**Hand-over: sun lounger for pool and hotel trade**

I have been to see three importers who supply hotels, campsites and public pools. They want a one-person sun lounger with armrests and a back that reclines. Together they would take about 20,000 a year. It should sell in the middle of the market: solid enough for hire use, but not a showpiece.

What they need:

- **Room.** At most 2.3 m long with the back flat, and 720 mm wide, to suit their rows. The lying surface must be at least 1.7 m long.
- **Getting up.** Many guests are elderly. The seat should be at least 300 mm off the ground when empty.
- **Back.** At least five positions, from within 5 degrees of level to at least 65 degrees. One person sets it without tools, and lifting the empty back at its top takes no more than 30 N.
- **Load.** Guests up to 120 kg. The buyers will put 1,600 N on the seat and expect no lasting bend. The back must hold 400 N at shoulder height in every position.
- **Handling.** Staff carry them in every evening, so 10 kg at most. Ten in a stack may stand no higher than 1.5 m, to go under the existing covers.
- **Surroundings.** Outdoors all season: sun, rain, chlorinated water, salt air and sun cream. It is hosed down daily and must not hold water. It stands on tiles and paving, which it must not scratch.

It mates with nothing but the floor and its own kind in the stack.

Our works has presses, saws, tube benders, machining, welding, an ageing oven, a paint line, a joinery and a sewing room. We have regular suppliers of castings, extrusions, mouldings, timber, steel and aluminium stock, outdoor cloth, foam, wicker and standard hardware.

**Design reasoning**

**What the loads and the stack demand**

A 120 kg guest weighs 1,180 N, so the 1,600 N test governs the seat. The 400 N on the back acts 436 mm from the hinge, a moment of 174 N m. The other hard limits are 10 kg and the stack. With arms about 511 mm high, ten loungers under 1.5 m leave (1,500 − 511) / 9 = 110 mm for each one added.

**A light frame with a cloth surface**

Timber slats 12 mm thick, covering 70 % of the surface, would weigh about 5 kg. Mesh for the same area weighs about 0.5 kg and lets water through. Slats would take the lounger past 10 kg, so I use two mesh slings.

The frame is 6061 aluminium. Each side tube is 25 x 3 mm, at 0.56 kg/m. A steel tube of equal bending strength, 25 x 1.9 mm, weighs 1.08 kg/m. That adds 1.8 kg in the two side tubes alone, and steel rusts where the paint chips.

**Legs that nest**

Upright legs cannot nest. Legs that lean fore and aft can: a leg of thickness t leaning at angle a needs a pitch of t / sin a. The side tubes bend down into foot legs raked 27 degrees, which need 25 / sin 27 = 55 mm. Two arches of 40 x 16 x 2 mm flat tube stand outboard, and each forms an armrest and two legs. Their legs lean 18.5 and 17 degrees and need 55 mm at most. Separate armrests on separate legs would add pieces and welds.

The pitch is finally set by the middle crossbar, whose belly is 250 mm above the floor, while the sling's top is at 336 mm. The difference is 86 mm.

**Room for the cloth to sag**

Under 1,600 N the seat sling should sag about 51 mm, an estimate still to be tested. Straight crossbars would be struck, so the middle one dips 34 mm and the two seat spreaders 50 mm. That leaves about 60 mm under the mesh. At that sag the cloth pulls each side inward with 1,600 x 465 / (8 x 51) = 1,820 N, which the spreaders, crossbar and foot bar share.

**Holding the cloth in a welded frame**

A pocket sewn round the side tubes would need a frame that comes apart. Instead an extruded rail, 18 x 26 mm, has a groove with a 4 mm mouth. A bought keder, a 7 mm cord with two flaps, is sewn to each edge of the mesh and slides in from the end after painting. The mesh is cut 4 mm narrow, so it sits stretched by 0.9 %. The seat rails are welded along the side tubes and bear on the middle crossbar, so they also work as beams.

Check that beam with the load midway between the feet and the middle crossbar, 865 mm apart. Each side takes 800 x 865 / 4 = 173 N m, shared about equally by tube and rail. The tube sees about 85 MPa and the rail just under 100.

**Why the frame is aged after welding**

The worse place is where the foot bar meets the legs. With the load near the foot I estimate 137 to 163 MPa there. 6061-T6 keeps only about 115 MPa beside a weld. So tubes and rails are bent and welded in the softer T4 temper, and the whole frame is then aged to T6, which brings the weld zones to about 170 MPa.

**Propping the back**

A locking hinge would have to hold 87 N m a side; on teeth at 25 mm radius that is 3.5 kN. A prop further up the back has a far longer lever. I hang a U-shaped stay, 16 x 1.5 mm tube, 220 mm up the back. Each leg carries a rack with five hooked notches that drop over the rear crossbar, which saves a separate catch rod. In the steepest position the lever about the hinge is 189 mm, so each rack carries 174 / 0.189 / 2 = about 460 N.

The notches hold the back at 24, 36, 48, 60.5 and 74 degrees. Load presses the bar into the hooks. Pulling the back up lets the sloping teeth ride over the bar, and gravity drops the next notch on. To lower it, the user lifts the back slightly, swings the stay clear by its cross leg and lets the back down. Flat, it rests on the rear crossbar on two bumpers, at 4.3 degrees.

If the back were pulled too far, the stay could drop over the bar. At 78 degrees a finger on each back rail therefore meets a lug under the side tube. A 50 N pull at the head puts about 425 N on each.

**How the pieces are made**

- **Tubes** are sawn, bent soft, then coped and drilled. Side tubes, crossbars and rails share a 110 mm bend radius.
- **Rails** are extruded, with walls of 1.8 mm or more, and bent with a filler strip in the groove.
- **Lugs, stop lugs and stop fingers** are blanked from 4 mm 5052 strip.
- **Racks** are moulded in glass-filled nylon. They run quietly on the painted bar and take a hooked shape at no extra cost per tooth.
- **Glides, caps and plugs** are moulded in plain nylon, with crush ribs that take up the scatter of the bores.
- **Slings** are cut from PVC-coated polyester mesh and hemmed.

Small vents let gas out during welding. Crossbars, spreaders and stay have 4 mm drains at or near their low points, and the round glides are pierced. The foot bar leans with the legs, so its drains are in its lowest corner, one near each end: a single one in the middle would leave about 3 ml on paving that falls 2 % sideways. Each rail cap has two holes, one for the groove and one for the hollow; shut, the caps would keep a few millilitres in the rails.

Keders, bumpers, blind rivets, washers and stainless M6 bolts with lock nuts are bought.

**Order of assembly**

Base and back frame are welded in separate jigs, levelled while soft, aged and powder coated. The slings are fed in warm and soaped, each side in turn, and tighten as they cool. Caps, glides, plugs and bumpers follow. The racks are riveted to the stay, the stay is bolted to the back, and the back is hinged to the base with its stay over the rear crossbar. The lock nuts stop just short of tight.

**Against the brief**

- Length flat: 2,048 mm, at most 2,300. Met.
- Width: 650 mm over the arches, at most 720. Met.
- Lying length: about 1,930 mm, at least 1,700. Met.
- Seat height, empty: 336 mm, at least 300. Met.
- Mass: about 9 kg with the coat, as drawn. To be summed again with the new feet, their rest for the back and the spring.
- Back: six positions, 4.3 to 74 degrees, no tools; asked are five, from 5 or less to 65 or more. Met as drawn; the flat position is to be checked with the spring.
- Lifting the back: about 10 N by estimate, without the spring. To be tested with it.
- Stack of ten: 511 + 9 x 86 = 1,285 mm, at most 1,500. Met as drawn; to be checked with the new feet.
- 1,600 N on the seat: not shown. At the foot bar the estimate reaches 163 MPa of about 170. That joint has to be worked out closely, and the leg's wall thickened if it stays so near; then to be tested.
- Guests up to 120 kg: not met at the head end. One who sits there tips the lounger and would bend the flat back.
- 400 N on the back: not shown for the racks. About 75 MPa in the stay, 60 in the back rails and 52 in the rear crossbar are well under 170; the racks are estimated at 60 MPa, and their nylon weakens and creeps when wet and hot, so its strength in that state has to be worked out. To be tested with the seat loaded, since the empty lounger would tip.
- Weather: not shown. Bolts, nuts and steel washers are of 304 stainless, which pits in salt air and chlorinated water; they must be of 316. Blind rivets to ISO 15977 have steel mandrels, which rust; they must have aluminium ones. Coat, cloth and nylon are to be tested.
- Floor marking: every foot stands on nylon. To be tested.
- Drainage: not met on sloping paving. The holes in the caps lie at or below the floors that they drain. The foot bar runs 25 mm past each drain, so on a 2 % fall no more than 25 x 0.02 = 0.5 mm of water can stand there. But each seat spreader has one drain in the middle of a level run of 420 mm: a 2 % fall sideways leaves 210 x 0.02 = 4.2 mm at its lower end, about 3.5 ml, and each back spreader keeps 2 to 3 ml. The hole in a side tube's tail glide is 7.5 mm above the floor of the bore, so a 2 % fall toward the head can leave about 16 ml in each tube. The rear crossbar runs level for 137 mm at each end and keeps about 1.3 ml in the lower one. With the back flat, the stay rises 1 degree from its pivots, so each leg can keep about 2 ml below the pivot hole. The spreaders need a drain near each bend, the rear crossbar one near each end, the stay one beside each pivot and the side tubes one low at the tail; then all are to be tested.
- Middle-market price: not costed.
- 20,000 a year: not shown. Welding and oven times have to be set against the works' capacity.

**What I accept and what must change**

The flat back overhangs the rear feet by about 400 mm. By estimate, 130 to 160 N on the head end tips the empty lounger, and guests will sit there. The rear feet must move back until a 120 kg guest there cannot tip it, and carry a second rest for the flat back: on the rear crossbar alone, 490 mm from the head end, each back rail would take 1,180 x 0.49 / 2 = 289 N m, some 330 MPa, and stay bent. How far the feet move has to be worked out, and mass will rise. A back let go just short of a notch can glance off a hook and fall flat; it must be lowered by hand. Since fingers may be under it, a spring must press the stay onto the bar so that the next hook catches; drop tests must set its force, which adds to the lift. It must still let the empty back down onto its bumpers: flat, the stay crosses the bar only 36 mm from its pivot, so the spring pries the back up. A frame that misses the oven stays soft and may take a set near the foot, so each oven load is checked for hardness before it is painted. The rails are fixed, so a slack sling is replaced, not tightened.

**Next**

1. Draw the new feet with their rest for the back, the spring, and the missing drains; the model below has none of them yet. Change the bolts, nuts and steel washers to 316, and the rivets to ones with aluminium mandrels.
2. Work out the joint at the foot bar and the strength of the racks when wet and hot. Sum mass and stack again, and prove the feet, the spring and the drains. Release waits for this.

design.py (build123d, millimetres) builds the pieces and their assembly, and ends with product, the parts list, where each made piece names the folder of its shop programs. Its other words: bodies: what moves as one, the first standing still; joins: how the copies of a body hold; joints: a tree, each at 0 in the pose drawn; after: joints that move first; holds_by: the pair that keeps a setting, or hand, or load; stops: copies that meet at the end of a range; order: each copy with the way it comes from, and how far; show: about six seconds of the product at work; set: formed after fitting; carries: the load of its use; yearly: how many are made in a year; spec: the ratings, loads, sizes and flows of such a product.

FILE: design.py
"""Sun lounger: welded aluminium frame, two mesh slings, six-position back."""
from math import acos, asin, atan2, cos, degrees, hypot, radians, sin, tan

from build123d import *


LEFT, RIGHT = SIDES = (-1, 1)
WALL = 3  # side tubes and spreaders
PIVOT_HOLE, VENT = 6.6, 3  # clearance for M6; vent beside a weld
DRAIN, DRAIN_TURN = 4, 45  # at each tube's lowest point, turned half way in the tubes that tilt with the back
PLAY = 0.6  # float on each side of back and stay, for the coat and the scatter of the weldments
DRAFT = 1
UPRIGHT = (Align.CENTER, Align.CENTER, Align.MIN)

# Side tubes, which bend down into the foot legs
TUBE_D, TUBE_BEND = 25, 110
TUBE_X, TUBE_Z = 254, 316
KNEE_Y, TAIL_Y = 148, 1565
LEG_RAKE, LEG_SPLAY = 27, 2

# Arm arches and foot bar, of one flat tube
FLAT_W, FLAT_T, FLAT_R = 40, 16, 4
FLAT_WALL = 2
ARCH_X, ARCH_BEND = 305, 90
ARCH_Y, ARM_Z, ARM_LENGTH = 927, 507, 552  # front corner of the arm, and its length to the rear one
FRONT_RAKE, ARM_FALL, REAR_RAKE = 18.5, 3.5, 17
FOOT_BAR_Z, FOOT_DRAIN_X = 209, 220  # a drain near each end, as paving may fall either way

# Crossbars and spreaders
CROSSBAR_D, CROSSBAR_VENT_X = 25, 235
CROSSBAR_WALL, COPE_DEPTH, COPE_PLAY = 4, 8, 0.2  # each end is forked over the edge of an arch
MIDDLE_BOW_X, MIDDLE_BOW, MIDDLE_BOW_ANGLE = 195, 34, 20  # the middle crossbar dips under the loaded sling
REAR_BOW_X, REAR_BOW, REAR_BOW_ANGLE = 135, 15, 13  # so does the rear one, between the racks
SPREADER_D, SPREADER_BEND = 20, 40
SEAT_SPREADER_DROP, SEAT_SPREADER_ANGLE, SEAT_SPREADER_VENT = 50, 75, 19
SEAT_SPREADER_Y = (410, 1090)
BACK_SPREADER_DROP, BACK_SPREADER_ANGLE = 36, 65  # it falls away from the rails' undersides, clear of the loaded sling
BACK_SPREADER_LAND, BACK_SPREADER_END = 4, 12  # its axis meets the rail this far from the inner face; stock for the cope

# Sling rails: one extrusion, with a groove above a closed hollow
RAIL_W, RAIL_H, RAIL_TOP_R, RAIL_R, RAIL_BEND = 18, 26, 1.5, 4, 110
RAIL_WALL, GROOVE_W, GROOVE_H, MOUTH = 1.8, 11, 8, 4
SEAT_Z, SEAT_GAP = 335, 48  # top of the seat rails; from their rear end to the hinge, which leaves room for a finger
SEAT_KNEE_Y, SEAT_NOSE, SEAT_DROOP = 156, 92, 56
HINGE_Y, HINGE_DEPTH, BACK_HEEL = 1275, 16, 14  # the bolt lies HINGE_DEPTH under the rail's face, BACK_HEEL from its end
BACK_ANGLE, BACK_STRAIGHT = 48, 559
NECK, NECK_ANGLE, CURL, CURL_ANGLE = 140, 13, 82, 54

# Stops of the back: just past the last notch, a finger on each rail meets a lug under the side tube
BACK_STOP, STOP_Y, STOP_TOP, STOP_DROP, STOP_REACH = 78, 44, 9, 25, 30  # the lug's place, from the hinge and the tube's axis
FINGER_ROOT, FINGER_TIP = 32, 12
BUMPER_D, BUMPER_H, BUMPER_HOLE = 16, 16, 5  # laid flat, the back rests on the rear crossbar by two of these

# Slings
MESH, HEM = 0.8, 9
KEDER_FLAP, FLAP_T, KEDER_ROOT = 18, 0.5, 1  # two flaps enclose the mesh's cut edge
KEDER_D, KEDER_DEPTH = 7, 4.4  # corded edge, pulled up against the lips of the groove
UNDERSIZE = 4  # the mesh is cut this much narrower than the rails hold it, and so is stretched 0.9 %

# Stay and racks
STAY_D, STAY_BEND = 16, 40
STAY_WALL, STAY_HEEL = 1.5, 11  # the heel runs past the pivot
STAY_X, STAY_LENGTH = 170, 378  # it slants, as the rear crossbar serves as its catch rod
# The pivot stays ahead of the rear crossbar, so the stay rides on that bar and folds up as the back goes flat
PIVOT_ALONG, PIVOT_BEHIND = 220, 16  # from the hinge, in the back
LUG_T, LUG_R, LUG_REACH, LUG_COPE = 4, 10, 45, 4
RACK_W, RACK_WEB, RACK_RIM, RACK_BASE, RACK_FLOOR = 14, 4, 2, 6, 12  # base and floor count from the axis of the stay's leg; the web is as thick as the floor
NOTCHES, PITCH, NOTCH_IN_USE, RACK_TAIL = 5, 46, 2, 32
TAIL_RIVET_AT = 24  # behind the last notch and beyond the bar's run; it holds the last hook down on the tube
HOOK_R, HOOK_WRAP, NOTCH_RUN, NOTCH_PLAY = 2, 35, 10, 0.2  # the notch is open, so a thick-coated bar seats too
RIVET_AT, RIVET_CLEAR, RIVET_SEAT = 16, 4.5, 9.5  # hole in the rack, and room for a long riveting nose
RIVET_HOLE = 4.3  # 4.14 once coated, where ISO 15977 asks for 4.1 to 4.2

# Glides, plugs and caps
GLIDE_H, FLAT_GLIDE_H, CAP_H, PLUG_H = 10, 6, 7, 3
CAP_DRAINS = [(4, 0), (-9.5, 3.1)]  # below the floor of the groove, and along that of the hollow, between two ribs
STEM, SHORT_STEM, STEM_WALL, CROWN = 16, 7, 1.5, 2.4
BAND, GRIP = 3, 0.08  # the band under the head that shuts the bore, and its oversize
RIBS, RIB_R, RIB_BITE = 8, 0.8, 0.25  # crush ribs, which hold in a bore at its largest

# Bought hardware
WASHER_D, WASHER_BORE, WASHER_T = 12, 6.4, 1.6  # M6, nylon and steel alike
BOLT_D, HINGE_BOLT, STAY_BOLT = 6, 60, 40
RIVET_D, RIVET_LENGTH = 4, 10


def polar(start, length, angle):
    return Vector(start) + Vector(length, 0).rotate(Axis.Z, angle)


def bent(corners, radius):
    """Centre line of a bent piece."""
    with BuildLine() as line:
        FilletPolyline(*corners, radius=radius)
    return line.wire()


def across(path, at, way=1):
    """The plane that cuts a centre line square; its x lies in the plane of the bends."""
    return Plane(path @ at, x_dir=Vector(0, 0, 1).cross(path % at), z_dir=(path % at) * way)


def side_view(x, y, z, way=1):
    """Stands a piece that is drawn in XY upright, its X toward the head (1) or the foot (-1)."""
    return Location(Plane((x, y, z), x_dir=(0, way, 0), z_dir=(way, 0, 0)))


# Worked-out sizes
rake, splay = radians(LEG_RAKE), radians(LEG_SPLAY)
GLIDE_R = GLIDE_H - 1
leg_tilt = acos(cos(rake) * cos(splay))
LEG = (TUBE_Z - GLIDE_R - (TUBE_D / 2 - GLIDE_R) * sin(leg_tilt)) / cos(leg_tilt) - (GLIDE_H - GLIDE_R)
FOOT_BAR_DOWN = (TUBE_Z - FOOT_BAR_Z) / cos(leg_tilt)
FOOT_BAR_HALF = TUBE_X + FOOT_BAR_DOWN * cos(rake) * sin(splay)
FOOT_BAR_SKEW = degrees(asin(cos(rake) * sin(splay)))
FLAT_GLIDE_R = FLAT_GLIDE_H - 1
CROSSBAR_HALF = ARCH_X - FLAT_W / 2
CROSSBAR_END = CROSSBAR_HALF + COPE_DEPTH
CROSSBAR_Z = SEAT_Z - RAIL_H - CROSSBAR_D / 2  # the seat rails bear on the middle crossbar, and the side tubes sink into both
ARM_END = polar((ARCH_Y, ARM_Z), ARM_LENGTH, -ARM_FALL)
MIDDLE_BAR_Y = ARCH_Y - (ARM_Z - CROSSBAR_Z) * tan(radians(FRONT_RAKE))
REAR_BAR_Y = ARM_END.X + (ARM_END.Y - CROSSBAR_Z) * tan(radians(REAR_RAKE))
SEAT_RAIL_X = TUBE_X - TUBE_D / 2 - RAIL_W / 2
BACK_RAIL_X = SEAT_RAIL_X - WASHER_T - PLAY
GROOVE_MID = RAIL_H / 2 - RAIL_WALL - GROOVE_H / 2
HOLLOW_H = RAIL_H - GROOVE_H - 3 * RAIL_WALL
HOLLOW_MID = RAIL_WALL + (HOLLOW_H - RAIL_H) / 2
HOLLOW = (HOLLOW_H, RAIL_W - 2 * RAIL_WALL, RAIL_R - RAIL_WALL)
FLAT_BORE = (FLAT_T - 2 * FLAT_WALL, FLAT_W - 2 * FLAT_WALL, FLAT_R - FLAT_WALL)
FORK = STAY_D / 2 + PLAY + WASHER_T  # from a leg of the stay to the lug on either side of it
UNDERSIDE = RAIL_H - HINGE_DEPTH  # of the back rails, from the hinge bolt
LUG = Vector(-LUG_REACH, PIVOT_BEHIND - UNDERSIDE - BACK_SPREADER_DROP)  # from the stay's pivot to the lower back spreader
NOTCH_R = CROSSBAR_D / 2 + NOTCH_PLAY
NOTCH_HEIGHT = RACK_FLOOR + NOTCH_R

# Back, stay and rear crossbar form a triangle; points in side view, from the hinge
BAR = Vector(REAR_BAR_Y - HINGE_Y, CROSSBAR_Z - TUBE_Z)
PIVOT = Vector(PIVOT_ALONG, -PIVOT_BEHIND).rotate(Axis.Z, BACK_ANGLE)
FIRST_NOTCH = (((BAR - PIVOT).length + NOTCH_PLAY) ** 2 - NOTCH_HEIGHT ** 2) ** 0.5 - NOTCH_IN_USE * PITCH
BAR_BEHIND = UNDERSIDE + BUMPER_H + CROSSBAR_D / 2  # with the back flat
NOTCH_AT = [FIRST_NOTCH + k * PITCH for k in range(NOTCHES)]
RAMP_RIVETS = [k * PITCH + RIVET_AT for k in range(0, NOTCHES - 1, 2)]  # in every second ramp, from the first notch
RACK_RIVETS = RAMP_RIVETS + [(NOTCHES - 1) * PITCH + TAIL_RIVET_AT]


def bearing(v):
    return degrees(atan2(v.Y, v.X))


def back_turn(reach):
    corner = acos((PIVOT.length ** 2 + BAR.length ** 2 - reach ** 2) / (2 * PIVOT.length * BAR.length))
    return degrees(corner) + bearing(BAR) - bearing(PIVOT)


def stay_bearing(turn):
    """Direction of the stay's legs while a notch lies on the rear crossbar."""
    reach = BAR - PIVOT.rotate(Axis.Z, turn)
    return bearing(reach) + degrees(asin(NOTCH_HEIGHT / reach.length))


STAY_ANGLE = stay_bearing(0)


def arch_foot(corner, leg_rake, way):
    """End of an arch's leg whose glide stands on the floor."""
    tilt = radians(leg_rake)
    down = (corner.Y - FLAT_GLIDE_R - (FLAT_T / 2 - FLAT_GLIDE_R) * sin(tilt)) / cos(tilt)
    return polar(corner, down - (FLAT_GLIDE_H - FLAT_GLIDE_R), way * leg_rake - 90)


# Centre lines
knee = Vector(TAIL_Y - KNEE_Y, 0)
SIDE_PATH = bent([(0, 0), knee, polar(knee, LEG, LEG_RAKE - 90)], TUBE_BEND)

arm = Vector(ARCH_Y, ARM_Z)
ARCH_PATH = bent([p - arm for p in (arch_foot(arm, FRONT_RAKE, -1), arm, ARM_END, arch_foot(ARM_END, REAR_RAKE, 1))], ARCH_BEND)

seat_knee = Vector(HINGE_Y - SEAT_GAP - SEAT_KNEE_Y, 0)
SEAT_PATH = bent([(0, 0), seat_knee, polar(seat_knee, SEAT_NOSE, -SEAT_DROOP)], RAIL_BEND)

neck = Vector(BACK_STRAIGHT, 0)
crest = polar(neck, NECK, NECK_ANGLE)
BACK_PATH = bent([(0, 0), neck, crest, polar(crest, CURL, NECK_ANGLE - CURL_ANGLE)], RAIL_BEND)
BACK_HOLE = Vector(BACK_HEEL, RAIL_H / 2 - HINGE_DEPTH)
BUMPER_AT = Vector(BACK_HEEL + round((BAR.length ** 2 - BAR_BEHIND ** 2) ** 0.5), -RAIL_H / 2)

SEAT_SPREADER_CORNER = TUBE_X - SEAT_SPREADER_DROP / tan(radians(SEAT_SPREADER_ANGLE))
SEAT_SPREADER_PATH = bent([(-TUBE_X, 0), (-SEAT_SPREADER_CORNER, -SEAT_SPREADER_DROP),
                           (SEAT_SPREADER_CORNER, -SEAT_SPREADER_DROP), (TUBE_X, 0)], SPREADER_BEND)
SEAT_SPREADER_VENTS = [polar((s * TUBE_X, 0, SPREADER_D / 2), SEAT_SPREADER_VENT, s * (SEAT_SPREADER_ANGLE - 90) - 90) for s in SIDES]

RAIL_INSIDE = BACK_RAIL_X - RAIL_W / 2
landing = (RAIL_INSIDE + BACK_SPREADER_LAND, 0)
half_spreader = [polar(landing, run, BACK_SPREADER_ANGLE) for run in (-BACK_SPREADER_DROP / sin(radians(BACK_SPREADER_ANGLE)), BACK_SPREADER_END)]
BACK_SPREADER_PATH = bent([(-p.X, p.Y) for p in reversed(half_spreader)] + half_spreader, SPREADER_BEND)


def bowed(shoulder, depth, angle):
    """A crossbar with straight ends whose middle is set down."""
    foot = shoulder - depth / tan(radians(angle))
    return bent([(-CROSSBAR_END, 0), (-shoulder, 0), (-foot, -depth), (foot, -depth), (shoulder, 0), (CROSSBAR_END, 0)], TUBE_BEND)


MIDDLE_BAR_PATH, REAR_BAR_PATH = bowed(MIDDLE_BOW_X, MIDDLE_BOW, MIDDLE_BOW_ANGLE), bowed(REAR_BOW_X, REAR_BOW, REAR_BOW_ANGLE)
STAY_PATH = bent([(-STAY_HEEL, -STAY_X), (STAY_LENGTH, -STAY_X), (STAY_LENGTH, STAY_X), (-STAY_HEEL, STAY_X)], STAY_BEND)


def belly(drop, d, turn=0):
    """Place of the drain in a bar whose middle lies this far down; z points out of the tube."""
    return Pos(0, -drop) * Rot(90 - turn, 0, 0) * Pos(0, 0, d / 2)


MIDDLE_BAR_DRAIN, REAR_BAR_DRAIN = belly(MIDDLE_BOW, CROSSBAR_D), belly(REAR_BOW, CROSSBAR_D)
SEAT_SPREADER_DRAIN, BACK_SPREADER_DRAIN = belly(SEAT_SPREADER_DROP, SPREADER_D), belly(BACK_SPREADER_DROP, SPREADER_D, DRAIN_TURN)
STAY_DRAIN = Rot(0, 0, 90) * belly(STAY_LENGTH, STAY_D, -DRAIN_TURN)


def round_tube(path, d, wall):
    with BuildPart() as tube:
        with BuildSketch(across(path, 0)):
            Circle(d / 2)
            Circle(d / 2 - wall, mode=Mode.SUBTRACT)
        sweep(path=path)
    return tube.part


def flat_section():
    with BuildSketch() as section:
        RectangleRounded(FLAT_T, FLAT_W, FLAT_R)
        RectangleRounded(*FLAT_BORE, mode=Mode.SUBTRACT)
    return section.sketch


def rail_outline():
    """Outside of the rail; x points to the sling."""
    with BuildSketch() as outline:
        Rectangle(RAIL_H, RAIL_W)
        fillet(outline.vertices().group_by(Axis.X)[0], RAIL_R)
        fillet(outline.vertices().group_by(Axis.X)[-1], RAIL_TOP_R)
    return outline.sketch


def rail_section():
    with BuildSketch() as section:
        add(rail_outline())
        with Locations((HOLLOW_MID, 0)):
            RectangleRounded(*HOLLOW, mode=Mode.SUBTRACT)
        with Locations((GROOVE_MID, 0)):
            RectangleRounded(GROOVE_H, GROOVE_W, 2.5, mode=Mode.SUBTRACT)
            Rectangle(RAIL_H, MOUTH, align=(Align.MIN, Align.CENTER), mode=Mode.SUBTRACT)
        fillet([v for v in section.vertices() if abs(abs(v.Y) - MOUTH / 2) < 0.01], 0.6)  # lips that don't cut the cloth
    return section.sketch


def make_side_tube(side):
    with BuildPart() as tube:
        add(round_tube(SIDE_PATH, TUBE_D, WALL))
        with Locations(Pos(TAIL_Y - HINGE_Y, 0) * Rot(-side * LEG_SPLAY, 0, 0)):  # level once the leg is splayed
            Hole(PIVOT_HOLE / 2)
    return tube.part


def make_arch():
    with BuildPart() as arch:
        with BuildSketch(across(ARCH_PATH, 0)):
            add(flat_section())
        sweep(path=ARCH_PATH)
    return arch.part


def make_foot_bar():
    with BuildPart() as bar:
        with BuildSketch(Plane.YZ):
            add(flat_section())
        extrude(amount=FOOT_BAR_HALF, both=True)
        with Locations([Pos(s * FOOT_BAR_HALF, 0) * Rot(0, -s * FOOT_BAR_SKEW, 0) for s in SIDES]):
            Hole(TUBE_D / 2)  # copes for the legs
        with Locations([Pos(s * FOOT_DRAIN_X, FLAT_T / 2 - FLAT_R, FLAT_R - FLAT_W / 2) * Rot(LEG_RAKE, 0, 0) for s in SIDES]):
            Cylinder(DRAIN / 2, 4 * FLAT_R, mode=Mode.SUBTRACT)  # upright through the lowest corner; these also vent the welds
    return bar.part


def crossbar(path, lean, drain):
    with BuildPart() as bar:
        add(round_tube(path, CROSSBAR_D, CROSSBAR_WALL))
        with Locations([(s * TUBE_X, TUBE_Z - CROSSBAR_Z) for s in SIDES]):
            Hole(TUBE_D / 2)  # saddles for the side tubes
        with BuildSketch(Plane.XZ.rotated((-lean, 0, 0))):
            with Locations([(s * ARCH_X, 0) for s in SIDES]):
                RectangleRounded(FLAT_W, FLAT_T + 2 * COPE_PLAY, FLAT_R)
        extrude(amount=CROSSBAR_D, both=True, mode=Mode.SUBTRACT)  # copes for the arches' leaning legs
        with Locations([(s * CROSSBAR_VENT_X, 0, CROSSBAR_D / 2) for s in SIDES]):
            Cylinder(VENT / 2, 4 * CROSSBAR_WALL, mode=Mode.SUBTRACT)
        with Locations(drain):
            Cylinder(DRAIN / 2, 4 * CROSSBAR_WALL, mode=Mode.SUBTRACT)
    return bar.part


def make_middle_crossbar():
    return crossbar(MIDDLE_BAR_PATH, FRONT_RAKE, MIDDLE_BAR_DRAIN)


def make_rear_crossbar():
    """Ties the arches, and is the bar that the racks hook on."""
    return crossbar(REAR_BAR_PATH, -REAR_RAKE, REAR_BAR_DRAIN)


def make_seat_spreader():
    with BuildPart() as spreader:
        add(round_tube(SEAT_SPREADER_PATH, SPREADER_D, WALL))
        with Locations([(s * TUBE_X, 0) for s in SIDES]):
            Hole(TUBE_D / 2)  # copes for the side tubes
        with Locations(SEAT_SPREADER_VENTS):
            Cylinder(VENT / 2, 4 * WALL, mode=Mode.SUBTRACT)
        with Locations(SEAT_SPREADER_DRAIN):
            Cylinder(DRAIN / 2, 4 * WALL, mode=Mode.SUBTRACT)
    return spreader.part


def make_back_spreader():
    with BuildPart() as spreader:
        add(round_tube(BACK_SPREADER_PATH, SPREADER_D, WALL))
        with BuildSketch():
            with Locations([(s * (RAIL_INSIDE + RAIL_H / 2), RAIL_H / 2) for s in SIDES]):
                RectangleRounded(RAIL_H, RAIL_H, RAIL_R)
        extrude(amount=SPREADER_D, both=True, mode=Mode.SUBTRACT)  # copes round the rails' lower inner corners
        with Locations(BACK_SPREADER_DRAIN):
            Cylinder(DRAIN / 2, 4 * WALL, mode=Mode.SUBTRACT)
    return spreader.part


def rail(path):
    with BuildPart() as part:
        with BuildSketch(across(path, 0)):
            add(rail_section())
        sweep(path=path)
    return part.part


def make_seat_rail():
    return rail(SEAT_PATH)


def make_back_rail():
    with BuildPart() as part:
        add(rail(BACK_PATH))
        with Locations(BACK_HOLE):
            Hole(PIVOT_HOLE / 2)
        with Locations(Pos(BUMPER_AT) * Rot(90, 0, 0)):
            Cylinder(BUMPER_HOLE / 2, 4 * RAIL_WALL, mode=Mode.SUBTRACT)
    return part.part


def make_lug():
    """Two of these fork each leg of the stay, on the lower back spreader."""
    with BuildPart() as lug:
        with BuildSketch() as outline:
            Circle(LUG_R)
            Rectangle(LUG.length - SPREADER_D / 2 + LUG_COPE, 2 * LUG_R, align=(Align.MIN, Align.CENTER))
            with Locations((LUG.length, 0)):
                Circle(SPREADER_D / 2, mode=Mode.SUBTRACT)
            fillet(outline.vertices().group_by(Axis.X)[-1], 1)
            Circle(PIVOT_HOLE / 2, mode=Mode.SUBTRACT)
        extrude(amount=LUG_T / 2, both=True)
    return lug.part


def make_stop_lug():
    """Reaches in under the back rail; the origin is on the side tube's axis."""
    heel = 1 - TUBE_D / 2
    with BuildPart() as lug:
        with BuildSketch() as outline:
            Polygon((heel, -STOP_TOP), (heel, -STOP_TOP - LUG_T), (-heel, -STOP_DROP), (STOP_REACH, -STOP_DROP), (STOP_REACH, -STOP_TOP), align=None)
            Circle(TUBE_D / 2, mode=Mode.SUBTRACT)
            fillet(outline.vertices(), 1.5)
        extrude(amount=LUG_T / 2, both=True)
    return lug.part


def make_stop_finger():
    """Stands on the underside of a back rail; the origin is on the hinge, and the land lies level against the stop lug."""
    land, heel = Vector(STOP_Y, -STOP_DROP), Vector(LUG_T / 2 - BACK_HEEL, -UNDERSIDE)
    tip = [(-FINGER_TIP, -FINGER_TIP), (FINGER_TIP / 2, -FINGER_TIP), (FINGER_TIP / 2, 0), (-FINGER_TIP / 2, 0)]
    with BuildPart() as finger:
        with BuildSketch() as outline:
            Polygon(heel, *[(land + corner).rotate(Axis.Z, -BACK_STOP) for corner in tip], heel + (FINGER_ROOT, 0), align=None)
            fillet(outline.vertices(), LUG_T / 2)
        extrude(amount=LUG_T / 2, both=True)
    return finger.part


def make_stay():
    with BuildPart() as stay:
        add(round_tube(STAY_PATH, STAY_D, STAY_WALL))
        with Locations(Plane.XZ):
            Hole(PIVOT_HOLE / 2)
        with Locations([(FIRST_NOTCH + x, s * STAY_X, -STAY_D / 2) for x in RACK_RIVETS for s in SIDES]):
            Cylinder(RIVET_HOLE / 2, STAY_D / 2, mode=Mode.SUBTRACT)
        with Locations(STAY_DRAIN):
            Cylinder(DRAIN / 2, STAY_D / 2, mode=Mode.SUBTRACT)
    return stay.part

def make_rack():
    """x runs down the stay from the first notch, y points to the seat. Each tooth is a ramp that ends in a hook over its notch."""
    notch = Vector(PITCH, NOTCH_HEIGHT)
    tip = polar(notch, NOTCH_R + HOOK_R, 180 - HOOK_WRAP)
    hook_root = polar(tip, HOOK_R, -HOOK_WRAP)
    foot = Vector(NOTCH_RUN, RACK_FLOOR)
    ramp = bearing(tip - foot) + degrees(asin(HOOK_R / (tip - foot).length))
    ramp_top = polar(tip, HOOK_R, ramp + 90)
    teeth = [(k * PITCH, 0) for k in range(-1, NOTCHES - 1)]
    with BuildSketch() as tooth:
        with BuildLine():
            Polyline(ramp_top, foot, (0, RACK_FLOOR), (0, RACK_BASE), (PITCH, RACK_BASE), (PITCH, RACK_FLOOR))
            RadiusArc((PITCH, RACK_FLOOR), hook_root, NOTCH_R)
            ThreePointArc(hook_root, polar(tip, HOOK_R, 45), ramp_top)
        make_face()
    with BuildSketch() as pocket:  # keeps the wall even
        floor = RACK_FLOOR - RACK_RIM
        Polygon(foot + (1, -RACK_RIM), (PITCH, floor), polar(ramp_top, RACK_RIM, ramp - 90), align=None)
        with Locations(notch):
            Circle(NOTCH_R + RACK_RIM, mode=Mode.SUBTRACT)
    with BuildPart() as rack:
        with BuildSketch():
            with Locations(teeth):
                add(tooth.sketch)
            with Locations(((NOTCHES - 1) * PITCH, RACK_BASE)):  # the bar runs out on this tail as the back is pulled to its stop
                Rectangle(RACK_TAIL, RACK_FLOOR - RACK_BASE, align=(Align.MIN, Align.MIN))
        extrude(amount=RACK_W / 2, dir=(0, 0, 1), taper=DRAFT)
        with BuildSketch(Plane.XY.offset(RACK_W / 2)) as pockets:
            with Locations(teeth):
                add(pocket.sketch)
            with Locations([(x + RIVET_SEAT / 2 + RACK_RIM, 0) for x in RAMP_RIVETS]):
                Rectangle(PITCH / 2 - 3, PITCH, align=(Align.MAX, Align.MIN), mode=Mode.SUBTRACT)
            fillet(pockets.vertices(), 0.8)
        extrude(amount=(RACK_WEB - RACK_W) / 2, taper=DRAFT, mode=Mode.SUBTRACT)
        mirror(about=Plane.XY)
        with Locations(Plane.YZ):
            Hole(STAY_D / 2)  # seat on the tube
        with Locations([Pos(x, RACK_FLOOR) * Rot(-90, 0, 0) for x in RAMP_RIVETS]):
            Cone(RIVET_SEAT / 2, RIVET_SEAT / 2 + PITCH * tan(radians(DRAFT)), PITCH, align=UPRIGHT, mode=Mode.SUBTRACT)
        with Locations([Pos(x, RACK_FLOOR) * Rot(-90, 0, 0) for x in RACK_RIVETS]):
            Hole(RIVET_CLEAR / 2)
    return rack.part


def plug(head, bore, stem, core_r):
    """A head on a hollow stem: a taper leads it in, tapered ribs bite on the bore, and a band shuts it."""
    with BuildPart() as core:
        with BuildSketch(Plane.XY.offset(-stem)):
            add(bore)
            offset(amount=-STEM_WALL)
        extrude(amount=stem + head.bounding_box().max.Z - CROWN, taper=DRAFT / 2)
        fillet(core.edges().group_by(Axis.Z)[-1], core_r)
    with BuildSketch() as ring:
        add(bore)
        offset(amount=RIB_BITE - RIB_R)
    per_edge = RIBS // len(ring.edges())
    with BuildPart() as part:
        add(head)
        with BuildSketch() as band:
            add(bore)
            offset(amount=GRIP / 2)
        extrude(amount=-BAND)
        with BuildSketch(Plane.XY.offset(-BAND)):
            add(band.sketch)
        extrude(amount=BAND - stem, taper=DRAFT)
        with Locations([edge @ ((k + 0.5) / per_edge) for edge in ring.edges() for k in range(per_edge)]):
            Cone(RIB_R - RIB_BITE, RIB_R, stem, align=(Align.CENTER, Align.CENTER, Align.MAX))
        add(core.part, mode=Mode.SUBTRACT)
    return part.part


def round_plug(d, wall, height, stem):
    with BuildSketch() as bore:
        Circle(d / 2 - wall)
    with BuildPart() as head:
        Cone(d / 2, d / 2 - height * tan(radians(DRAFT)), height, align=UPRIGHT)
        fillet(head.edges().sort_by(Axis.Z)[-1], height - 1)
    return plug(head.part, bore.sketch, stem, height / 2)


def pillow(outline, height):
    """Head that follows a tube's outline and is rounded over."""
    size = outline.bounding_box().size
    with BuildPart() as head:
        Box(size.X, size.Y, height, align=UPRIGHT)
        fillet(head.edges().group_by(Axis.Z)[-1], height - 1)
        extrude(outline, amount=height + 1, taper=DRAFT, mode=Mode.INTERSECT)
    return head.part


def make_round_glide():
    """Foot of a side tube; it also closes the tail."""
    with BuildPart() as glide:
        add(round_plug(TUBE_D, WALL, GLIDE_H, STEM))
        Hole(DRAIN / 2)  # the leg's rake keeps it off the ground
    return glide.part


def make_stay_plug():
    return round_plug(STAY_D, STAY_WALL, PLUG_H, SHORT_STEM)


def make_flat_glide():
    with BuildSketch() as outline:
        RectangleRounded(FLAT_T, FLAT_W, FLAT_R)
    with BuildSketch() as bore:
        RectangleRounded(*FLAT_BORE)
    return plug(pillow(outline.sketch, FLAT_GLIDE_H), bore.sketch, STEM, 0.5)


def make_rail_cap():
    with BuildSketch() as bore:
        with Locations((HOLLOW_MID, 0)):
            RectangleRounded(*HOLLOW)
    with BuildPart() as cap:
        add(plug(pillow(rail_outline(), CAP_H), bore.sketch, SHORT_STEM, 0.5))
        with BuildSketch():
            with Locations((GROOVE_MID - 1, 0)):
                RectangleRounded(GROOVE_H, GROOVE_W + 2, 2)
        extrude(amount=CAP_H - 3, taper=DRAFT, mode=Mode.SUBTRACT)  # keeps the wall even
        with Locations(CAP_DRAINS):
            Hole(DRAIN / 2)
    return cap.part


def mesh_half(rail_x):
    """Half the width as cut; the edge is sewn home against the keder's root, so the rails stretch the mesh taut."""
    return rail_x + MOUTH / 2 - KEDER_ROOT - UNDERSIZE / 2  # drawn unstretched, short of that root


def sling(path, rail_x):
    """Mesh panel that lies between the keders' flaps, with a stitched hem under each end."""
    underside = RAIL_H / 2 + FLAP_T
    with BuildPart() as panel:
        with BuildSketch(across(path, 0)):
            with Locations((underside + MESH / 2, 0)):
                Rectangle(MESH, 2 * mesh_half(rail_x))
        sweep(path=path)
        for at, way in ((0, -1), (1, 1)):
            out = (path % at) * way
            with BuildSketch(Plane(path @ at, x_dir=out, z_dir=out.cross(across(path, at).x_dir))):
                with Locations((0, underside - MESH / 2)):
                    Circle(1.5 * MESH)
                    Circle(MESH / 2, mode=Mode.SUBTRACT)
                    Rectangle(HEM, 4 * MESH, align=(Align.MAX, Align.CENTER), mode=Mode.SUBTRACT)
                with Locations((0, underside - 1.5 * MESH)):
                    Rectangle(HEM, MESH, align=(Align.MAX, Align.CENTER))
            extrude(amount=rail_x - KEDER_FLAP, both=True)
    return panel.part


def make_seat_sling():
    return sling(SEAT_PATH, SEAT_RAIL_X)


def make_back_sling():
    return sling(BACK_PATH, BACK_RAIL_X)


def make_keder(path, inward):
    """Vinyl spline in a pocket of coated cloth, whose two flaps are heat-sealed and stitched over the sling's edge."""
    middle = Vector(RAIL_H / 2 + FLAP_T + MESH / 2, inward * (KEDER_FLAP - MOUTH) / 2)
    with BuildPart() as keder:
        with BuildSketch(across(path, 0)):
            with Locations((RAIL_H / 2 - KEDER_DEPTH, 0)):
                Circle(KEDER_D / 2)
            with Locations(((GROOVE_MID + RAIL_H / 2) / 2, 0)):
                Rectangle(RAIL_H / 2 - GROOVE_MID, MOUTH / 2)
            with Locations(middle):
                Rectangle(MESH + 2 * FLAP_T, KEDER_FLAP)
            with Locations(middle + (0, inward * KEDER_ROOT)):
                Rectangle(MESH, KEDER_FLAP, mode=Mode.SUBTRACT)
        sweep(path=path)
    return keder.part


def make_bumper():
    """Push-in stem bumper; its barb springs out behind the rail's wall."""
    with BuildPart() as bumper:
        Cylinder(BUMPER_D / 2, BUMPER_H, align=UPRIGHT)
        fillet(bumper.edges().sort_by(Axis.Z)[-1], 3)
        with Locations((0, 0, -RAIL_WALL - 0.2)):
            Cylinder(BUMPER_HOLE / 2 - 0.1, RAIL_WALL + 0.2, align=UPRIGHT)
            Cone(BUMPER_HOLE / 2 - 1, BUMPER_HOLE / 2 + 0.4, 5, align=(Align.CENTER, Align.CENTER, Align.MAX))
    return bumper.part


def make_bolt(length):
    with BuildPart() as bolt:  # ISO 7380 M6
        Cylinder(5.25, 3.3, align=UPRIGHT)
        fillet(bolt.edges().sort_by(Axis.Z)[-1], 2.7)
        Cylinder(BOLT_D / 2, length, align=(Align.CENTER, Align.CENTER, Align.MAX))
        with BuildSketch(Plane.XY.offset(3.3)):
            RegularPolygon(2, 6, major_radius=False)
        extrude(amount=-2, mode=Mode.SUBTRACT)
    return bolt.part


def make_rivet():
    """ISO 15977 blind rivet as set, with its bulb against the stay's bore."""
    bulb_r = 0.7 * RIVET_D
    grip = RACK_FLOOR - ((STAY_D / 2 - STAY_WALL) ** 2 - bulb_r ** 2) ** 0.5
    with BuildPart() as rivet:
        Cylinder(RIVET_D, 1.3, align=UPRIGHT)
        fillet(rivet.edges().sort_by(Axis.Z)[-1], 1)
        with Locations((0, 0, -grip)):
            Cylinder(RIVET_D / 2, grip, align=UPRIGHT)
            Cylinder(bulb_r, 2, align=(Align.CENTER, Align.CENTER, Align.MAX))
    return rivet.part


def make_nut():
    with BuildPart() as nut:  # ISO 7040 M6
        with BuildSketch():
            RegularPolygon(5, 6, major_radius=False)
        extrude(amount=5.2)
        Cylinder(4.5, 7, align=UPRIGHT)
        Hole(BOLT_D / 2)
    return nut.part


def make_washer():
    with BuildPart() as washer:
        Cylinder(WASHER_D / 2, WASHER_T, align=UPRIGHT)
        Hole(WASHER_BORE / 2)
    return washer.part


# Places
def facing(side, x, point):
    """On a pivot's axis at this half-width, z pointing to that side; the point is in side view, from the hinge."""
    return Pos(x, HINGE_Y + point.X, TUBE_Z + point.Y) * Rot(0, side * 90, 0)


def tube_at(side):
    return Pos(side * TUBE_X, 0, TUBE_Z) * Rot(0, -side * LEG_SPLAY, 0) * side_view(0, TAIL_Y, 0, -1)


def arch_at(side):
    return side_view(side * ARCH_X, ARCH_Y, ARM_Z)


def seat_at(side):
    return side_view(side * SEAT_RAIL_X, HINGE_Y - SEAT_GAP, SEAT_Z - RAIL_H / 2, -1)


def back_at(side, x=BACK_RAIL_X):
    return side_view(side * x, HINGE_Y, TUBE_Z) * Rot(0, 0, BACK_ANGLE) * Pos(-BACK_HOLE)


def ends(path):
    return [Location(across(path, 0, -1)), Location(across(path, 1))]


HINGE = Vector()
CROSSWISE = Rot(90, 0, 0)
STAY_AT = side_view(0, HINGE_Y + PIVOT.X, TUBE_Z + PIVOT.Y) * Rot(0, 0, STAY_ANGLE) * Rot(-90, 0, 0)
RACKS_AT = [STAY_AT * Pos(FIRST_NOTCH, -s * STAY_X) * Rot(-90, 0, 0) for s in SIDES]
BACK_SPREADERS_AT = [Pos(BACK_HEEL + PIVOT_ALONG - LUG_REACH, -RAIL_H / 2),
                     Pos(neck) * Rot(0, 0, NECK_ANGLE) * Pos(NECK / 2, -RAIL_H / 2)]
STAY_PIVOT = BACK_HOLE + (PIVOT_ALONG, -PIVOT_BEHIND)
LUG_AT = Pos(STAY_PIVOT) * Rot(0, 0, bearing(LUG))
FOOT_BAR_AT = Pos(0, KNEE_Y - FOOT_BAR_DOWN * sin(rake), FOOT_BAR_Z) * Rot(-degrees(atan2(tan(rake), cos(splay))), 0, 0)
SEAT_ENDS = [seat_at(s) * end for s in SIDES for end in ends(SEAT_PATH)]
BACK_ENDS = [back_at(s) * end for s in SIDES for end in ends(BACK_PATH)]
TUBE_ENDS = [tube_at(s) * end for s in SIDES for end in ends(SIDE_PATH)]
ARCH_ENDS = [arch_at(s) * end for s in SIDES for end in ends(ARCH_PATH)]
STAY_ENDS = [STAY_AT * end for end in ends(STAY_PATH)]

if __name__ == "__main__":
    arch, lug, rack = make_arch(), make_lug(), make_rack()
    seat_rail, back_rail = make_seat_rail(), make_back_rail()
    seat_spreader, back_spreader = make_seat_spreader(), make_back_spreader()
    round_glide, flat_glide, cap, stay_plug = make_round_glide(), make_flat_glide(), make_rail_cap(), make_stay_plug()
    hinge_bolt, stay_bolt = make_bolt(HINGE_BOLT), make_bolt(STAY_BOLT)
    stop_lug, stop_finger, bumper = make_stop_lug(), make_stop_finger(), make_bumper()
    rivet, nut, washer = make_rivet(), make_nut(), make_washer()
    tube_outside, fork_inside, fork_outside = TUBE_X + TUBE_D / 2, STAY_X - FORK - LUG_T, STAY_X + FORK + LUG_T
    assembly = Compound(children=[
        tube_at(LEFT) * make_side_tube(LEFT),  # Left side tube-1
        tube_at(RIGHT) * make_side_tube(RIGHT),  # Right side tube-1
        *[arch_at(s) * arch for s in SIDES],  # Arch
        FOOT_BAR_AT * make_foot_bar(),  # Foot bar-1
        Pos(0, MIDDLE_BAR_Y, CROSSBAR_Z) * CROSSWISE * make_middle_crossbar(),  # Middle crossbar-1
        Pos(0, REAR_BAR_Y, CROSSBAR_Z) * CROSSWISE * make_rear_crossbar(),  # Rear crossbar-1
        *[Pos(0, y, TUBE_Z) * CROSSWISE * seat_spreader for y in SEAT_SPREADER_Y],  # Seat spreader
        *[Pos(s * TUBE_X, HINGE_Y + STOP_Y, TUBE_Z) * Rot(0, 0, 90 + s * 90) * CROSSWISE * stop_lug for s in SIDES],  # Stop lug
        *[seat_at(s) * seat_rail for s in SIDES],  # Seat rail
        seat_at(0) * make_seat_sling(),  # Seat sling-1
        seat_at(LEFT) * make_keder(SEAT_PATH, LEFT),  # Left seat keder-1
        seat_at(RIGHT) * make_keder(SEAT_PATH, RIGHT),  # Right seat keder-1
        *[back_at(s) * back_rail for s in SIDES],  # Back rail
        *[back_at(0) * at * Rot(0, -90, 0) * back_spreader for at in BACK_SPREADERS_AT],  # Back spreader
        *[back_at(s, STAY_X + way * (FORK + LUG_T / 2)) * LUG_AT * lug for way in (-1, 1) for s in SIDES],  # Lug
        *[back_at(s) * Pos(BACK_HOLE) * stop_finger for s in SIDES],  # Stop finger
        *[back_at(s) * Pos(BUMPER_AT) * CROSSWISE * bumper for s in SIDES],  # Bumper
        back_at(0) * make_back_sling(),  # Back sling-1
        back_at(LEFT) * make_keder(BACK_PATH, RIGHT),  # Left back keder-1
        back_at(RIGHT) * make_keder(BACK_PATH, LEFT),  # Right back keder-1
        *[end * cap for end in SEAT_ENDS + BACK_ENDS],  # Rail cap
        *[end * round_glide for end in TUBE_ENDS],  # Round glide
        *[end * flat_glide for end in ARCH_ENDS],  # Flat glide
        STAY_AT * make_stay(),  # Stay-1
        *[end * stay_plug for end in STAY_ENDS],  # Stay plug
        *[at * rack for at in RACKS_AT],  # Rack
        *[at * Pos(x, RACK_FLOOR) * Rot(-90, 0, 0) * rivet for at in RACKS_AT for x in RACK_RIVETS],  # Rivet
        *[facing(s, s * (tube_outside + WASHER_T), HINGE) * hinge_bolt for s in SIDES],  # Hinge bolt
        *[facing(-s, s * (fork_inside - WASHER_T), PIVOT) * stay_bolt for s in SIDES],  # Stay bolt
        *[facing(-s, s * x, HINGE) * washer for x in (tube_outside + WASHER_T, tube_outside - TUBE_D, RAIL_INSIDE) for s in SIDES],  # Nylon washer
        *[facing(-s, s * x, PIVOT) * washer for x in (STAY_X + FORK, STAY_X - FORK + WASHER_T) for s in SIDES],  # Nylon washer
        *[facing(-s, s * (RAIL_INSIDE - WASHER_T), HINGE) * washer for s in SIDES],  # Steel washer
        *[facing(-s, s * x, PIVOT) * washer for x in (fork_inside, fork_outside + WASHER_T) for s in SIDES],  # Steel washer
        *[facing(-s, s * (RAIL_INSIDE - 2 * WASHER_T), HINGE) * nut for s in SIDES],  # Lock nut
        *[facing(s, s * (fork_outside + WASHER_T), PIVOT) * nut for s in SIDES],  # Lock nut
    ])


def copies(name, *numbers):
    return [f"{name}-{n}" for n in numbers]


def made(material, finish, *names):
    return {name: {"folder": name.lower().replace(" ", "_"), "material": material, "finish": finish} for name in names}


def put(name, way, travel=60):
    return {"put": [name], "from": list(way), "travel": travel}


def plug_in(name, first, stem, places):
    return [{"put": [f"{name}-{k}"], "path": [Plane(at).z_dir * (stem + 0.5), Plane(at).x_dir * 40]}
            for k, at in enumerate(places, first)]


def from_sides(name, first, way=1, travel=70):
    return [put(f"{name}-{first + k}", (s * way, 0, 0), travel) for k, s in enumerate(SIDES)]


def slung(part):
    """Sews a sling to its keders and feeds them, warm and soaped, along the grooves, each side in turn; it tightens as it cools."""
    edges = [put(f"{side} {part} keder-1", (s, 0, 0)) for side, s in (("Left", LEFT), ("Right", RIGHT))]
    return [{"group": f"{part} sling", "steps": [{"put": [f"{part.title()} sling-1"]}, *edges]},
            {"put": [f"@{part} sling"], "along": f"{part.title()} rail-1"}]


def in_notch(k):
    """Turns of back and stay with this notch on the rear crossbar."""
    turn = back_turn(hypot(NOTCH_AT[k], NOTCH_HEIGHT) - NOTCH_PLAY)
    return turn, stay_bearing(turn) - STAY_ANGLE - turn


FLAT = degrees(asin(BAR_BEHIND / BAR.length)) + bearing(BAR) - BACK_ANGLE
UPPERMOST = BACK_STOP - BACK_ANGLE
to_neck = neck + (-RAIL_BEND * tan(radians(NECK_ANGLE / 2)), RAIL_BEND) - STAY_PIVOT  # folded right up, the stay meets the sling's neck
FOLDED = BACK_ANGLE + bearing(to_neck) - degrees(asin((RAIL_BEND - RAIL_H / 2 - FLAP_T + STAY_D / 2) / to_neck.length)) - STAY_ANGLE
LIFT, CLEAR = 1.6, BACK_ANGLE - STAY_ANGLE  # the lift of the back that frees the hooks; the stay swung parallel to the back
(LOW, LOW_STAY), (STEEP, STEEP_STAY) = in_notch(0), in_notch(NOTCHES - 1)
BEHIND = (0, sin(radians(BACK_ANGLE)), -cos(radians(BACK_ANGLE)))
SHOULDERS = (back_at(0) * Pos(450, RAIL_H / 2 + FLAP_T + MESH)).position  # where the sitter leans
UP, DOWN, SIDEWAYS = (0, 0, 1), (0, 0, -1), (1, 0, 0)
SIDE_TUBES = ["Left side tube-1", "Right side tube-1"]
CROSSBARS = ["Middle crossbar-1", "Rear crossbar-1"]
CLOTH = "#b4b3ab fabric"
STAINLESS = {"material": "stainless steel 304", "finish": "stainless steel"}

product = {
    "name": "Sling sun lounger",
    "yearly": 20000,
    "pieces": {
        # tubes and rails are bent, cut and welded in T4; base, back frame and stay are then aged whole to T6, 8 hours at 175 C, before the coat
        **made("aluminium 6061-T6", "white paint", "Left side tube", "Right side tube", "Arch", "Foot bar", "Middle crossbar",
               "Rear crossbar", "Seat spreader", "Seat rail", "Back rail", "Back spreader", "Stay"),
        **made("aluminium 5052-H32", "white paint", "Lug", "Stop lug", "Stop finger"),
        # both nylons are UV-stabilised grades
        **made("PA6-GF30", "white plastic", "Rack"),
        **made("PA6", "white plastic", "Rail cap", "Round glide", "Flat glide", "Stay plug"),
        **made("fabric", CLOTH, "Seat sling", "Back sling"),
        **{f"{side} {part} keder": {"bought": f"keder 7 mm with two flaps, {path.length:.0f} mm off the roll", "material": "PVC", "finish": CLOTH}
           for side in ("Left", "Right") for part, path in (("seat", SEAT_PATH), ("back", BACK_PATH))},
        "Hinge bolt": {"bought": f"ISO7380 M6x{HINGE_BOLT}", **STAINLESS},
        "Stay bolt": {"bought": f"ISO7380 M6x{STAY_BOLT}", **STAINLESS},
        "Lock nut": {"bought": "ISO7040 M6", **STAINLESS},
        "Steel washer": {"bought": "ISO7089 M6", **STAINLESS},
        "Nylon washer": {"bought": "NYLON M6"},
        "Bumper": {"bought": f"push-in stem bumper {BUMPER_D} x {BUMPER_H}, for a {BUMPER_HOLE} mm hole", "material": "PA6", "finish": "white plastic"},
        "Rivet": {"bought": f"blind rivet ISO 15977 {RIVET_D}x{RIVET_LENGTH}", "material": "aluminium 5052-H32", "finish": "aluminium", "set": True},
    },

    "bodies": {
        "frame": SIDE_TUBES,
        "back": [*copies("Back rail", 1, 2), *copies("Back spreader", 1, 2), *copies("Lug", 1, 2, 3, 4), *copies("Rail cap", 5, 6, 7, 8),
                 "Back sling-1", "Left back keder-1", "Right back keder-1", *copies("Stop finger", 1, 2), *copies("Bumper", 1, 2),
                 *copies("Stay bolt", 1, 2), *copies("Nylon washer", 7, 8, 9, 10), *copies("Steel washer", 3, 4, 5, 6), *copies("Lock nut", 3, 4)],
        "stay": ["Stay-1", *copies("Stay plug", 1, 2), *copies("Rack", 1, 2), *copies("Rivet", *range(1, 7))],
    },
    "joins": [
        # TIG welds in 4043 filler, each frame aged after welding; the seat rails are stitched along the side tubes; the beads are not drawn
        *[[bar, tube, "weld"] for bar in ("Foot bar-1", *CROSSBARS, *copies("Seat spreader", 1, 2)) for tube in SIDE_TUBES],
        *[[bar, arch, "weld"] for bar in CROSSBARS for arch in copies("Arch", 1, 2)],
        *[[edge, tube, "weld"] for edge, tube in zip(copies("Seat rail", 1, 2), SIDE_TUBES)],
        *[[edge, "Middle crossbar-1", "weld"] for edge in copies("Seat rail", 1, 2)],
        *[[bar, edge, "weld"] for bar in copies("Back spreader", 1, 2) for edge in copies("Back rail", 1, 2)],
        *[[tab, "Back spreader-1", "weld"] for tab in copies("Lug", 1, 2, 3, 4)],
        *[[f"Stop lug-{k + 1}", SIDE_TUBES[k], "weld"] for k in range(2)],
        *[[f"{name}-{k}", f"Back rail-{k}", how] for name, how in (("Stop finger", "weld"), ("Bumper", "snap")) for k in (1, 2)],
        *[[f"{side} {part} keder-1", f"{part.title()} sling-1", "sew"] for side in ("Left", "Right") for part in ("seat", "back")],
        *[[f"Rail cap-{k + 1}", (copies("Seat rail", 1, 2) + copies("Back rail", 1, 2))[k // 2], "press"] for k in range(8)],
        *[[f"Round glide-{k + 1}", SIDE_TUBES[k // 2], "press"] for k in range(4)],
        *[[f"Flat glide-{k + 1}", f"Arch-{k // 2 + 1}", "press"] for k in range(4)],
        *[[end, "Stay-1", "press"] for end in copies("Stay plug", 1, 2)],
        # each blind rivet is upset inside the stay by its own mandrel
        *[[f"Rivet-{k + 1}", piece, "stake"] for k in range(6) for piece in ("Stay-1", f"Rack-{k // 3 + 1}")],
    ],
    "joints": [
        # the lock nuts of both pivots are set just short of tight, so that back and stay swing freely
        {"name": "recline", "type": "hinge", "on": "frame", "moves": "back", "at": [0, HINGE_Y, TUBE_Z], "axis": [1, 0, 0],
         "range": [FLAT, UPPERMOST], "after": {"stay": CLEAR}, "holds_by": ["Rack-1", "Rear crossbar-1"]},
        # a hand lifts the stay only to lower the back; else its weight lays it on the rear crossbar and the load seats the notch
        {"name": "stay", "type": "hinge", "on": "back", "moves": "stay", "at": [0, HINGE_Y + PIVOT.X, TUBE_Z + PIVOT.Y], "axis": [1, 0, 0],
         "range": [STEEP_STAY, FOLDED], "after": {"recline": STEEP + LIFT}, "holds_by": "hand"},
    ],
    "stops": [{"joint": "recline", "at": FLAT, "between": ["Bumper-1", "Rear crossbar-1"]},
              {"joint": "recline", "at": UPPERMOST, "between": ["Stop finger-1", "Stop lug-1"]},
              {"joint": "stay", "at": STEEP_STAY, "between": ["Rack-1", "Rear crossbar-1"]},
              {"joint": "stay", "at": FOLDED, "between": ["Stay-1", "Back sling-1"]}],
    "order": [
        {"group": "base", "steps": [
            {"put": ["Left side tube-1"]}, put("Foot bar-1", SIDEWAYS), put("Right side tube-1", SIDEWAYS),
            *[put(bar, DOWN) for bar in CROSSBARS + copies("Seat spreader", 1, 2) + copies("Stop lug", 1, 2)],
            *from_sides("Arch", 1), *[put(edge, UP, 150) for edge in copies("Seat rail", 1, 2)]]},
        {"group": "back frame", "steps": [
            {"put": ["Back spreader-1"]}, *[put(tab, -Plane(back_at(0) * LUG_AT).x_dir) for tab in copies("Lug", 1, 2, 3, 4)],
            put("Back rail-1", (LEFT, 0, 0)), put("Back spreader-2", SIDEWAYS), put("Back rail-2", SIDEWAYS),
            *[put(finger, BEHIND) for finger in copies("Stop finger", 1, 2)]]},
        {"group": "stay", "steps": [
            {"put": ["Stay-1"]}, *plug_in("Stay plug", 1, SHORT_STEM, STAY_ENDS),
            *[put(piece, -Plane(STAY_AT).z_dir) for piece in copies("Rack", 1, 2) + copies("Rivet", *range(1, 7))]]},
        {"group": "back", "steps": [
            {"put": ["@back frame"]}, *slung("back"),  # a clamp squeezes this frame on its bowed spreaders meanwhile
            *plug_in("Rail cap", 5, SHORT_STEM, BACK_ENDS), *[put(piece, BEHIND) for piece in copies("Bumper", 1, 2)],
            put("@stay", BEHIND, 200), *[put(piece, BEHIND) for piece in copies("Nylon washer", 7, 8, 9, 10)],
            *from_sides("Steel washer", 3, -1), *from_sides("Stay bolt", 1, -1),
            *from_sides("Steel washer", 5, travel=12), *from_sides("Lock nut", 3, travel=12)]},
        {"put": ["@base"]}, *slung("seat"),
        *plug_in("Rail cap", 1, SHORT_STEM, SEAT_ENDS),
        *plug_in("Round glide", 1, STEM, TUBE_ENDS),
        *plug_in("Flat glide", 1, STEM, ARCH_ENDS),
        {"put": ["@back"], "path": [[0, 0, 6], Plane(STAY_AT).z_dir * 12, [0, 0, 500]]},
        *[put(piece, DOWN) for piece in copies("Nylon washer", 3, 4)],
        *from_sides("Nylon washer", 1), *from_sides("Hinge bolt", 1),
        *from_sides("Nylon washer", 5, -1), *from_sides("Steel washer", 1, -1), *from_sides("Lock nut", 1, -1),
    ],
    "show": [
        {"move": {"recline": LIFT}, "seconds": 0.3}, {"move": {"stay": CLEAR}, "seconds": 0.7},
        {"move": {"recline": FLAT}, "seconds": 1.3}, {"move": {"recline": LOW + LIFT}, "seconds": 0.8},
        {"move": {"stay": LOW_STAY}, "seconds": 0.5}, {"move": {"recline": LOW}, "seconds": 0.4},
        {"move": {"recline": LOW + LIFT}, "seconds": 0.3}, {"move": {"stay": CLEAR / 2}, "seconds": 0.3},
        {"move": {"recline": STEEP + LIFT}, "seconds": 1}, {"move": {"stay": STEEP_STAY}, "seconds": 0.5},
        {"move": {"recline": STEEP}, "seconds": 0.4},
    ],
    "carries": [{"on": ["Seat sling-1"], "newtons": 1600}],  # proof load of the seat, for a sitter of 120 kg
    "spec": {"size": [650, None, None], "grams": 8700,
             "loads": [{"on": "Back sling-1", "newtons": 400, "way": BEHIND, "at": SHOULDERS}]},
}
